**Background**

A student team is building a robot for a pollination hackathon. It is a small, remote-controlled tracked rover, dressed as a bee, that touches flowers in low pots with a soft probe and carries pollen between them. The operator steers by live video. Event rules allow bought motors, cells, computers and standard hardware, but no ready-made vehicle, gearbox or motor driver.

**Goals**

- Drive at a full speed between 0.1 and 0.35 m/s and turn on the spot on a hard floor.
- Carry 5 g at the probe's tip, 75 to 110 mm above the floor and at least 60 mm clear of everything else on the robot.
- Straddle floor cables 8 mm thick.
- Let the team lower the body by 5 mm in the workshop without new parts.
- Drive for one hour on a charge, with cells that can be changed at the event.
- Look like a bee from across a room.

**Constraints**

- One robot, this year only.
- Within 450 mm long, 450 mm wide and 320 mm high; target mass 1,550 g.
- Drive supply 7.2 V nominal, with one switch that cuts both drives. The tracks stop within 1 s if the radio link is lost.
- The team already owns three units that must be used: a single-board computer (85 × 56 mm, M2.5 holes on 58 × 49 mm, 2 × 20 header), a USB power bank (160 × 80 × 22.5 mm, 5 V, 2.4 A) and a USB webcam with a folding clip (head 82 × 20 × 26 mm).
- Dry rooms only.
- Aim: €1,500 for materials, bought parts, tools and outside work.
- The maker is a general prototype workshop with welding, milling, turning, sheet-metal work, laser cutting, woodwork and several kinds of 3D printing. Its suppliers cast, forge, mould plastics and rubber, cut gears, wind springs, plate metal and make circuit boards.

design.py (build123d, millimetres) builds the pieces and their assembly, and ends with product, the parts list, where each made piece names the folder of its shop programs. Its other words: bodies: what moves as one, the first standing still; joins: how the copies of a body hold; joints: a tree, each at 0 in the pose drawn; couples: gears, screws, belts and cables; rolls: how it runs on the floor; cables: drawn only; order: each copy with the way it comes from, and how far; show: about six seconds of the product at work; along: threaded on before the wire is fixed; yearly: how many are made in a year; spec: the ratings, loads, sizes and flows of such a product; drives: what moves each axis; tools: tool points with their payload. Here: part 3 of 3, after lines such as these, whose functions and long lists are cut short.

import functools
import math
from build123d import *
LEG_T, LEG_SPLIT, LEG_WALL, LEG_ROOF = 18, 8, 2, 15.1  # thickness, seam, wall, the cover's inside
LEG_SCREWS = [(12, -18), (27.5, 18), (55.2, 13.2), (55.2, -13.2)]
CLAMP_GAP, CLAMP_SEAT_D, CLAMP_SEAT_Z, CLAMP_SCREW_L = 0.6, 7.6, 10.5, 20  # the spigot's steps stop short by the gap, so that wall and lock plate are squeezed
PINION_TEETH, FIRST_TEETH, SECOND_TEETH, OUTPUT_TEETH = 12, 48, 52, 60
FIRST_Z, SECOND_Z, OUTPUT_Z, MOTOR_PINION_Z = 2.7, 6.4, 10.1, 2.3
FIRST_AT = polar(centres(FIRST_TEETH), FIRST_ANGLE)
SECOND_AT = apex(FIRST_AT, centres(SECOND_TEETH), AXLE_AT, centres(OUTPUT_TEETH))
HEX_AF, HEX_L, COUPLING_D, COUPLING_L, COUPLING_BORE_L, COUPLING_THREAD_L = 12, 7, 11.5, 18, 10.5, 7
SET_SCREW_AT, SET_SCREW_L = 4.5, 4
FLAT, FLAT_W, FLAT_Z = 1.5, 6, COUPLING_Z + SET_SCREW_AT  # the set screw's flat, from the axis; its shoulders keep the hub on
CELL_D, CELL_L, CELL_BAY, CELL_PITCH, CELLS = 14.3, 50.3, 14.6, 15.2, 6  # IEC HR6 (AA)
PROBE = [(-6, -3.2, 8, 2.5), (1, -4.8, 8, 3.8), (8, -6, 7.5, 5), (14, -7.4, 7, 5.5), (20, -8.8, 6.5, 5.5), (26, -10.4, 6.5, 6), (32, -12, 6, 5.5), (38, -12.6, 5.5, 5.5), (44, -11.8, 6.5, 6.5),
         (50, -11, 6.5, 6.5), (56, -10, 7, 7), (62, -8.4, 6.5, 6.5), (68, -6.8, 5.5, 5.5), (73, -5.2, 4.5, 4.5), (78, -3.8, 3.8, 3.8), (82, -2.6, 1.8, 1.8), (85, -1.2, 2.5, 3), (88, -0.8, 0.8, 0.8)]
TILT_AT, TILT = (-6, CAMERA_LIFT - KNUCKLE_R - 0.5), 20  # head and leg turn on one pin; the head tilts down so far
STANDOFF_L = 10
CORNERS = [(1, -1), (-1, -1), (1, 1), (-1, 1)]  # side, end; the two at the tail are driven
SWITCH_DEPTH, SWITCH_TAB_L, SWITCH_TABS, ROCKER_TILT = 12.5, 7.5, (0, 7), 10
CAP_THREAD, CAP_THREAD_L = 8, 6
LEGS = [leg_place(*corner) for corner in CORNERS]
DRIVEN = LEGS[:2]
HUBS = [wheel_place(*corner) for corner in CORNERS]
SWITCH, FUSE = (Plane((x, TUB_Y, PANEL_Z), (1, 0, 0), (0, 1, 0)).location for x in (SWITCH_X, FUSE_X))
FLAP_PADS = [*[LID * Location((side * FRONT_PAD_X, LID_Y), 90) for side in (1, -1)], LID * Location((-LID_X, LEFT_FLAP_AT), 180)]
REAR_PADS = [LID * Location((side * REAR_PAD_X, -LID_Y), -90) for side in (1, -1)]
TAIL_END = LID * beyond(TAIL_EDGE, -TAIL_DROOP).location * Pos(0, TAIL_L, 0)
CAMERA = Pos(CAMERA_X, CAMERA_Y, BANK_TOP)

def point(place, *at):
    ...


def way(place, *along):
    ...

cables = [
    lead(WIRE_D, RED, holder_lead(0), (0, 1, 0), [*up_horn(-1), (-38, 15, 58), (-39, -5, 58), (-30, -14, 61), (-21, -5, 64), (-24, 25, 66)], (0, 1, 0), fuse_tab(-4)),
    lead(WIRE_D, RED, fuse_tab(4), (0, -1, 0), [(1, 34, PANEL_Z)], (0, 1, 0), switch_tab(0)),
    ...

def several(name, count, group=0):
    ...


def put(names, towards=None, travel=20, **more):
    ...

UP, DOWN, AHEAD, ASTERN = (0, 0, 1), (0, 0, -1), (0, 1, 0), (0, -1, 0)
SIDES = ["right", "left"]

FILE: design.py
def leg_steps(k):
    """One leg is built aside with its clamp screws slack, pushed into the tub and locked; then the screws are tightened, and hub and wheel go on."""
    n, out, back = k + 1, (CORNERS[k][0], 0, 0), (-CORNERS[k][0], 0, 0)
    steps = [{"group": f"cover {n}", "steps": [put(f"Leg cover-{n}"), put(f"Outer bush-{n}", back)]}]
    inside = [put(f"Axle-{n}", out)]
    closing = [put(f"@cover {n}", out, 50), put(several("Leg screw", len(LEG_SCREWS), k), back, 30), put(f"Clamp ring-{n}", back), put(several("Clamp screw", 2, k), out, 35)]
    if k < len(DRIVEN):
        first, second = several("Step pinion", 2, k)
        steps += [{"group": f"first gear {n}", "steps": [put(f"First gear-{n}"), put(first, out)]},
                  {"group": f"second gear {n}", "steps": [put(f"Second gear-{n}"), put(second, out)]},
                  {"group": f"axle {n}", "steps": [put(f"Axle-{n}"), put(f"Output gear-{n}", out, 50)]},
                  {"group": f"motor {n}", "steps": [put([f"Motor-{n}", f"Motor shaft-{n}"]), put(f"Motor pinion-{n}", out), put(f"Capacitor-{n}", back)]}]
        inside = [put(f"@first gear {n}", out), put(f"@second gear {n}", out), put(f"@axle {n}", out)]
        closing += [put(f"@motor {n}", back, 30), put(f"Motor cup-{n}", back, 35), put(several("Cup screw", 2, k), back, 40)]
    return [*steps, {"group": f"leg {n}", "steps": [put(f"Leg case-{n}"), put(f"Inner bush-{n}", out), put(several("Gear pin", 2, k), out), *inside, *closing]},
            put(f"@leg {n}", out, 45), put(f"Lock plate-{n}", UP, 45), put(several("Lock screw", 2, k), out, 30),
            put(f"Hub-{n}", out), put(f"Hub screw-{n}", way(HUBS[k], 1, 0, 0), 10), put(f"Wheel-{n}", out, 40), put(f"Wheel screw-{n}", out)]


BANK_PARTS = ["Bank base-1", "Bank frame-1", "Bank cover-1", "Bank cells-1", "Bank board-1", "Bank button-1"]
CAMERA_HEAD = ["Camera shell-1", "Camera face-1", "Camera board-1", "Camera lens-1"]
CAMERA_PARTS = ["Camera clip-1", "Camera leg-1", "Camera foot-1", *several("Camera pin", 2), *CAMERA_HEAD]
BOARD_SOCKETS, BOARD_PLUGS = ([f"Supply {half}-1", *several(f"Motor {half}", 2), f"Signal {half}-1"] for half in ("socket", "plug"))
LOOPS = several("Loop pad", len(FLAP_PADS)) + several("Loop strap", len(REAR_PADS))
order = [
    put("Tub-1"), put(several("Insert", 2), DOWN),
    *[step for k in range(len(CORNERS)) for step in leg_steps(k)],
    put("Track-1", in_place="opened"), put("Track-2", in_place="opened"),  # endless bands, stretched over the flanges
    put(["Switch-1", "Rocker-1"], AHEAD, 30), put("Fuse holder-1", AHEAD, 30), put("Fuse-1", AHEAD, 30), put("Fuse cap-1", AHEAD),
    {"group": "battery", "steps": [put("Hatch-1"), put(["Cell holder-1", "Cell contacts-1"], UP), put(several("Holder screw", 2), UP, 30), put(several("Cell", CELLS), UP),
                                   put(several("Lead tie", 2), in_place="tied")]},
    put("@battery", DOWN, 50), put(several("Hatch screw", 2), DOWN), put("Cable tie-1", in_place="tied"),
    {"group": "body", "steps": [put("Deck-1"), put("Carton-1", UP), put(several("Computer post screw", 4) + several("Board post screw", 4), DOWN),
                                put(several("Computer standoff", 4) + several("Board standoff", 4), UP, 90)]},
    put("@body", UP, 30), put(several("Deck screw", 4), UP, 100),
    {"group": "computer", "steps": [put(["Computer-1", "Computer ports-1", "Computer chips-1"]), put("Memory card-1", (-1, 0, 0)),
                                    put("Camera plug-1", (1, 0, 0)), put("Micro plug-1", ASTERN)]},
    put("@computer", UP, 80), put(several("Computer screw", 4), UP, 80),
    {"group": "motor board", "steps": [put("Motor board-1"), put(BOARD_SOCKETS, UP)]},
    put("@motor board", UP, 80), put(several("Board screw", 4), UP, 80), put([*BOARD_PLUGS, "Header plug-1"], UP, 80),
    *[put([f"Hook pad-{k + 1}", loop], way(place, 1, 0, 0)) for k, (loop, place) in enumerate(zip(LOOPS, FLAP_PADS + REAR_PADS))],
    {"group": "lid", "steps": [put("Lid-1"), put("Probe wire-1", way(TAIL_END, 0, 0, -1), 70), put("Probe tape-1", way(TAIL_END, 0, 0, -1), 70), put("Probe-1", in_place="wound")]},
    put("@lid", UP, 90), put("Back-1", UP), put(several("Stripe", 2), UP), put(["Right wing-1", "Left wing-1"], UP),
    put(BANK_PARTS, UP, 130), put(["Right wing tape-1", "Left wing tape-1"], UP, 130), put(CAMERA_PARTS, UP, 40),
    put("Camera tape-1", UP, 40), put("Coil tape-1", in_place="wound"), put("Wire tape-1", in_place="wound"),  # the last sticks to its wires alone
    put("Bank plug-1", (-1, 0, 0), 30),
]


def made(folder, material, finish, **more):
    return {"folder": folder, "material": material, "finish": finish, **more}


def unit(name, material, finish, grams, **more):
    return {"bought": name, "material": material, "finish": finish, "grams": grams, **more}


def tapped(d, pitch, start, end):
    return {"male": False, "d": d, "pitch": pitch, "from": list(start), "to": list(end)}


def standoff(d, pitch, flats, grams):
    return unit(f"brass spacer M{d} x {STANDOFF_L}, hexagon {flats}, tapped through", "brass", "brass", grams,
                threads=[tapped(d, pitch, (0, 0, z), (0, 0, STANDOFF_L / 2)) for z in (0, STANDOFF_L)])


def cloth_tape(grams):
    return unit("self-adhesive cloth tape, black, 48 mm, cut to size", "fabric", "#1c1c1c plastic", grams, flexible=True)


PALE, WHITE, JET = "#dcd8ce plastic", "white plastic", "black plastic"
MOTOR_NAME = "small brushed DC motor 280, 7.2 V, 8000 rpm, stall 2.5 A and 0.016 N m, knurled shaft"
BANK_NAME = "USB power bank 5 V 2.4 A, 160 x 80 x 22.5, six 18650 cells with protection board and thermistor"
CAMERA_NAME = "USB webcam 720p with folding clip and friction hinges, 5 V 0.25 A"
COMPUTER_NAME = "single-board computer Raspberry Pi 3 B with wireless LAN, 5 V 4 W"
HOLDER_NAME = "battery holder 6 x AA, 93 x 57 x 15, leads, 7.2 V"
SWITCH_NAME = "snap-in rocker switch KCD1-101, 21 x 15, 1-pole, 10 A"
FASTENER_NAME = "self-adhesive hook-and-loop tape, 30 mm, cut to length"
FUSE_NAME = "snap-in panel fuse holder 5 x 20 with screw cap, 10 A"
pieces = {
    "Tub": made("tub", "PA12", PALE),
    "Deck": made("deck", "ABS", JET),
    "Hatch": made("hatch", "PA12", PALE),
    "Leg case": made("leg_case", "PA12", PALE),
    "Leg cover": made("leg_cover", "PA12", PALE),
    "Motor cup": made("motor_cup", "PA12", PALE),
    "Lock plate": made("lock_plate", "steel DC01", "zinc steel"),
    "Clamp ring": made("clamp_ring", "structural steel S355", "zinc steel"),
    "Motor pinion": made("motor_pinion", "brass C360", "brass"),
    "Step pinion": made("step_pinion", "brass C360", "brass"),
    "First gear": made("first_gear", "acetal (POM)", WHITE),
    "Second gear": made("second_gear", "acetal (POM)", WHITE),
    "Output gear": made("output_gear", "brass C360", "brass"),
    "Axle": made("axle", "stainless steel 303", "steel"),
    "Wheel": made("wheel", "PA12", WHITE),
    "Track": made("track", "rubber NR", "black rubber"),  # 70 Shore A
    "Carton": made("carton", "card", "#a8202e card", inside="white card"),
    "Lid": made("lid", "card", "white card"),
    "Back": made("back", "card", "#f5e030 card"),
    "Right wing": made("right_wing", "card", "white card"),
    "Left wing": made("left_wing", "card", "white card"),
    "Probe wire": made("probe_wire", "stainless steel 304", "steel"),
    "Motor board": made("motor_board", "FR4", "red"),
    "Stripe": cloth_tape(4), "Right wing tape": cloth_tape(2), "Left wing tape": cloth_tape(1.5), "Camera tape": cloth_tape(1), "Probe tape": cloth_tape(1),
    "Coil tape": cloth_tape(0.5), "Wire tape": cloth_tape(4), "Probe": cloth_tape(4),
    **{name: unit(FASTENER_NAME, "fabric", JET, grams, flexible=True) for name, grams in (("Hook pad", 0.5), ("Loop pad", 0.5), ("Loop strap", 1.3))},
    "Motor": unit(MOTOR_NAME, "steel", "zinc steel", 41.5), "Motor shaft": unit(MOTOR_NAME, "steel", "steel", 1),
    "Capacitor": unit("ceramic disc capacitor 100 nF 50 V", "ceramic, tinned copper leads", "#c87a28 plastic", 0.2),
    "Inner bush": unit("sintered bronze bush 4 x 8 x 4", "sintered bronze SINT-A50, oil-soaked", "bronze, brass-coloured", 1),
    "Outer bush": unit("sintered bronze bush 4 x 8 x 8", "sintered bronze SINT-A50, oil-soaked", "bronze, brass-coloured", 2),
    "Gear pin": {"bought": "ISO2338 2x14"}, "Insert": {"bought": "INSERT M3x4"}, "Hub screw": {"bought": "ISO4026 M4x4"}, "Wheel screw": {"bought": "ISO7045 M4x10"},
    "Hub": unit("hexagon wheel coupling 12 mm for a 4 mm shaft, 18 long, tapped M4", "aluminium 6061-T6", "aluminium", 4.5,
                threads=[tapped(4, 0.7, (0, 0, COUPLING_L), (0, 0, COUPLING_L - COUPLING_THREAD_L)), tapped(4, 0.7, (COUPLING_D / 2, 0, SET_SCREW_AT), (FLAT, 0, SET_SCREW_AT))]),
    "Clamp screw": unit(f"pan head screw M3 x {CLAMP_SCREW_L} with captive washer, DIN 6900", "steel", "zinc steel", 1.5,
                        threads=[{**tapped(3, 0.5, (0, 0, -1), (0, 0, 0.5 - CLAMP_SCREW_L)), "male": True}]),
    "Leg screw": {"bought": "TAPPING 2.2x13"}, "Cup screw": {"bought": "TAPPING 2.2x9.5"}, "Holder screw": {"bought": "TAPPING 2.2x9.5"},
    "Deck screw": {"bought": "TAPPING 2.9x13"}, "Lock screw": {"bought": "ISO10642 M3x6"}, "Hatch screw": {"bought": "ISO7045 M3x8"},
    "Computer post screw": {"bought": "ISO7045 M2.5x8"}, "Computer screw": {"bought": "ISO7045 M2.5x6"},
    "Board post screw": {"bought": "ISO7045 M3x8"}, "Board screw": {"bought": "ISO7045 M3x6"},
    "Computer standoff": standoff(2.5, 0.45, 5, 1.5), "Board standoff": standoff(3, 0.5, 5.5, 1.7),
    "Cell": unit("rechargeable NiMH cell AA, 1.2 V, 1900 mAh", "steel", "nickel", 26),
    **{name: unit("cable tie 2.5 x 100", "pa66", JET, 0.2, flexible=True) for name in ("Cable tie", "Lead tie")},
    "Cell holder": unit(HOLDER_NAME, "PP", JET, 17), "Cell contacts": unit(HOLDER_NAME, "spring steel, nickel plated", "nickel", 3, flexible=True),
    "Switch": unit(SWITCH_NAME, "pa66", JET, 2.8), "Rocker": unit(SWITCH_NAME, "pa66", JET, 0.9),
    "Fuse holder": unit(FUSE_NAME, "pa66", JET, 4, threads=[tapped(CAP_THREAD, 1, (0, 0, 3), (0, 0, 1 - CAP_THREAD_L))]),
    "Fuse cap": unit(FUSE_NAME, "pa66", JET, 1, threads=[{**tapped(CAP_THREAD, 1, (0, 0, 0), (0, 0, -CAP_THREAD_L)), "male": True}]),
    "Fuse": unit("glass fuse 5 x 20, 3.15 A slow", "glass", "clear", 0.8),
    "Computer": unit(COMPUTER_NAME, "FR4", "#1f7a3a plastic", 18), "Computer ports": unit(COMPUTER_NAME, "steel", "nickel", 18),
    "Computer chips": unit(COMPUTER_NAME, "epoxy", JET, 7), "Memory card": unit("microSD card 16 GB", "epoxy", JET, 0.3),
    "Supply socket": unit("JST VH socket, 2 ways, shrouded and keyed, 10 A", "pa66", WHITE, 0.8), "Supply plug": unit("JST VH plug, 2 ways, keyed, 10 A", "pa66", WHITE, 0.8),

    "Motor socket": unit("JST XH socket, 2 ways, keyed, 3 A", "pa66", WHITE, 0.3), "Motor plug": unit("JST XH plug, 2 ways, keyed, 3 A", "pa66", WHITE, 0.2),
    "Signal socket": unit("JST PH socket, 5 ways, keyed, 2 A", "pa66", WHITE, 0.4), "Signal plug": unit("JST PH plug, 5 ways, keyed, 2 A", "pa66", WHITE, 0.3),
    "Header plug": unit("crimp plug 2 x 20, 2.54 mm pitch, keyed by a blind way, 3 A", "pa66", JET, 3),
    "Camera plug": unit("USB plug, USB-A, moulded on the camera's lead, 2 A", "pvc", JET, 6),
    "Micro plug": unit("USB plug, micro-B, moulded on its lead, 2.4 A", "pvc", JET, 3),
    "Bank plug": unit("USB plug, USB-A, angled, moulded on its lead, 2.4 A", "pvc", JET, 6),
    "Bank base": unit(BANK_NAME, "ABS", "#202124 plastic", 20), "Bank frame": unit(BANK_NAME, "ABS", "#b8242c plastic", 9), "Bank cover": unit(BANK_NAME, "ABS", "#202124 plastic", 22),
    "Bank cells": unit(BANK_NAME, "steel", "#e8a81c plastic", 264), "Bank board": unit(BANK_NAME, "FR4", "#1f7a3a plastic", 14), "Bank button": unit(BANK_NAME, "ABS", JET, 0.1),
    "Camera clip": unit(CAMERA_NAME, "ABS", JET, 12), "Camera leg": unit(CAMERA_NAME, "ABS", JET, 5), "Camera foot": unit(CAMERA_NAME, "ABS", JET, 6),
    "Camera pin": unit(CAMERA_NAME, "steel", "steel", 1.5), "Camera shell": unit(CAMERA_NAME, "ABS", JET, 9), "Camera face": unit(CAMERA_NAME, "ABS", JET, 5),
    "Camera board": unit(CAMERA_NAME, "FR4", "#1f7a3a plastic", 5), "Camera lens": unit(CAMERA_NAME, "glass", "#10141c plastic", 3),
}

# The legs are set in steps of 5 degrees when their lock plates go in; the tracks stay taut from level to 30 degrees down.
# Two clamp screws of 400 N each then squeeze wall and plate between leg and ring (9 N m by friction), and the legs count as frame
# Machine screws go in with medium thread locker; a wheel is keyed by its hexagon and cannot turn under its screw
bodies, joints, joins, couples, drives = {"frame": ["Tub-1"]}, [], [], [], []


def hinge(name, parts, at, **more):
    bodies[name] = parts
    joints.append({"name": name, "type": "hinge", "on": "frame", "moves": name, "at": at, "axis": [-1, 0, 0], **more})


def on_axle(n):
    return [f"{name}-{n}" for name in ("Axle", "Hub", "Hub screw", "Wheel", "Wheel screw")]


for k, side in enumerate(SIDES):
    n, leg = k + 1, LEGS[k]
    first, second = several("Step pinion", 2, k)
    hinge(f"{side} track", [*on_axle(n), f"Output gear-{n}"], point(HUBS[k], 0, 0, LEG_ROOF))
    hinge(f"{side} idler", on_axle(n + 2), point(HUBS[k + 2], 0, 0, LEG_ROOF))
    hinge(f"{side} second gear", [f"Second gear-{n}", second], point(leg, *SECOND_AT, SECOND_Z))
    hinge(f"{side} first gear", [f"First gear-{n}", first], point(leg, *FIRST_AT, FIRST_Z))
    hinge(f"{side} rotor", [f"Motor shaft-{n}", f"Motor pinion-{n}"], point(leg, 0, 0, 0))
    couples += [
        {"follows": f"{side} idler", "drive": f"{side} track", "between": [f"Wheel-{n + 2}", f"Wheel-{n}"], "belt": f"Track-{n}"},
        {"follows": f"{side} second gear", "drive": f"{side} track", "ratio": -OUTPUT_TEETH / PINION_TEETH, "between": [second, f"Output gear-{n}"]},
        {"follows": f"{side} first gear", "drive": f"{side} second gear", "ratio": -SECOND_TEETH / PINION_TEETH, "between": [first, f"Second gear-{n}"]},
        {"follows": f"{side} rotor", "drive": f"{side} first gear", "ratio": -FIRST_TEETH / PINION_TEETH, "between": [f"Motor pinion-{n}", f"First gear-{n}"]}]
    # peak: 0.016 N m x 86.7 x 0.73 at the motor's 7.2 V; charged cells give 0.95 to one track, and half-used ones 0.75 to both at once
    drives.append({"joint": f"{side} track", "by": [f"Motor-{n}", f"Motor shaft-{n}"], "rated": 0.25, "peak": 1.0, "speed": 480, "brake": False})
    joins += [[f"Motor pinion-{n}", f"Motor shaft-{n}", "press"], [f"First gear-{n}", first, "press"], [f"Second gear-{n}", second, "press"],
              [f"Output gear-{n}", f"Axle-{n}", "press"], [f"Capacitor-{n}", f"Motor-{n}", "solder"]]
hinge("stop switch", ["Rocker-1"], point(SWITCH, 0, 0, 1), axis=way(SWITCH, 0, -1, 0), range=[0, 2 * ROCKER_TILT], holds_by=["Rocker-1", "Switch-1"])
hinge("camera tilt", CAMERA_HEAD, point(CAMERA, 0, *TILT_AT), range=[0, TILT], holds_by=["Camera shell-1", "Camera pin-1"])  # set by hand; the tape keeps the clip's other hinges still
for n in range(1, len(CORNERS) + 1):
    joins += [[f"Inner bush-{n}", f"Leg case-{n}", "press"], [f"Outer bush-{n}", f"Leg cover-{n}", "press"],
              *[[p, f"Leg case-{n}", "press"] for p in several("Gear pin", 2, n - 1)]]
joins += [
    *[[insert, "Tub-1", "press"] for insert in several("Insert", 2)],  # knurled, and melted in
    ["Switch-1", "Tub-1", "snap"], ["Fuse holder-1", "Tub-1", "snap"], ["Cable tie-1", "Tub-1", "tie"], *[[tie, "Hatch-1", "tie"] for tie in several("Lead tie", 2)],
    *[[cell, "Cell holder-1", "snap"] for cell in several("Cell", CELLS)],
    *[[part, "Motor board-1", "solder"] for part in BOARD_SOCKETS],
    # plugs and card are held by their sockets' springs, and pull out by hand
    *[[plug, socket, "press"] for plug, socket in zip(BOARD_PLUGS, BOARD_SOCKETS)], ["Header plug-1", "Computer chips-1", "press"], ["Bank plug-1", "Bank board-1", "press"],
    *[[part, "Computer ports-1", "press"] for part in ("Camera plug-1", "Micro plug-1", "Memory card-1")],
    *[[part, "Bank base-1", "glue"] for part in ("Bank cells-1", "Bank board-1")], *[[part, "Bank frame-1", "weld"] for part in ("Bank base-1", "Bank cover-1")],
    # The lid holds by hook and loop alone, on three walls, 60 N a square in shear. Flaps and straps are peeled from outside, and it lifts off with the
    # whole costume: over memory card, plugs and deck screws, and so that the rover can stand on the carton's rim while its cells are changed.
    *[[hook, "Carton-1", "glue"] for hook in several("Hook pad", len(LOOPS))], *[[loop, "Lid-1", "glue"] for loop in LOOPS],
    ["Back-1", "Lid-1", "glue"],  # pasted on over the whole face
    # from here on, glue is the tapes' own, or double-sided tape under the wings' feet, the power bank and the camera's clip
    ["Probe tape-1", "Lid-1", "glue"], ["Probe tape-1", "Probe wire-1", "glue"], ["Probe-1", "Probe wire-1", "glue"],
    *[[stripe, under, "glue"] for stripe in several("Stripe", 2) for under in ("Back-1", "Lid-1")],
    *[[f"{side} wing-1", other, "glue"] for side in ("Right", "Left") for other in ("Stripe-1", "Bank base-1", f"{side} wing tape-1")],
    *[[part, "Bank cover-1", "glue"] for part in ("Right wing tape-1", "Left wing tape-1", "Camera clip-1")],
    ["Camera foot-1", "Stripe-2", "glue"], ["Camera tape-1", "Camera clip-1", "glue"], ["Camera tape-1", "Stripe-2", "glue"],
    ["Coil tape-1", "Stripe-1", "glue"], ["Coil tape-1", "Lid-1", "glue"],
]

product = {
    "name": "A bee-dressed tracked rover",
    "yearly": 1,
    "pieces": pieces,
    "bodies": bodies,
    "joins": joins,
    "joints": joints,
    "couples": couples,
    "drives": drives,
    "tools": [{"on": "Probe-1", "at": point(TAIL_END, 0, *PROBE[-1][:2]), "payload_kg": 0.005}],  # pollen
    "rolls": {"along": [0, 1, 0], "wheels": [["right track", "Wheel-1"], ["left track", "Wheel-2"], ["right idler", "Wheel-3"], ["left idler", "Wheel-4"]]},
    "cables": cables,
    "order": order,
    "show": [{"move": {"stop switch": 2 * ROCKER_TILT}, "seconds": 0.5}, {"move": {"roll": -300}, "seconds": 2},
             {"move": {"roll": -260}, "seconds": 0.5}, {"move": {"roll": -300}, "seconds": 0.5}, {"move": {"roll": 200}, "seconds": 2.5}],
    "spec": {"grams": 1550, "volts": 7.2},
}
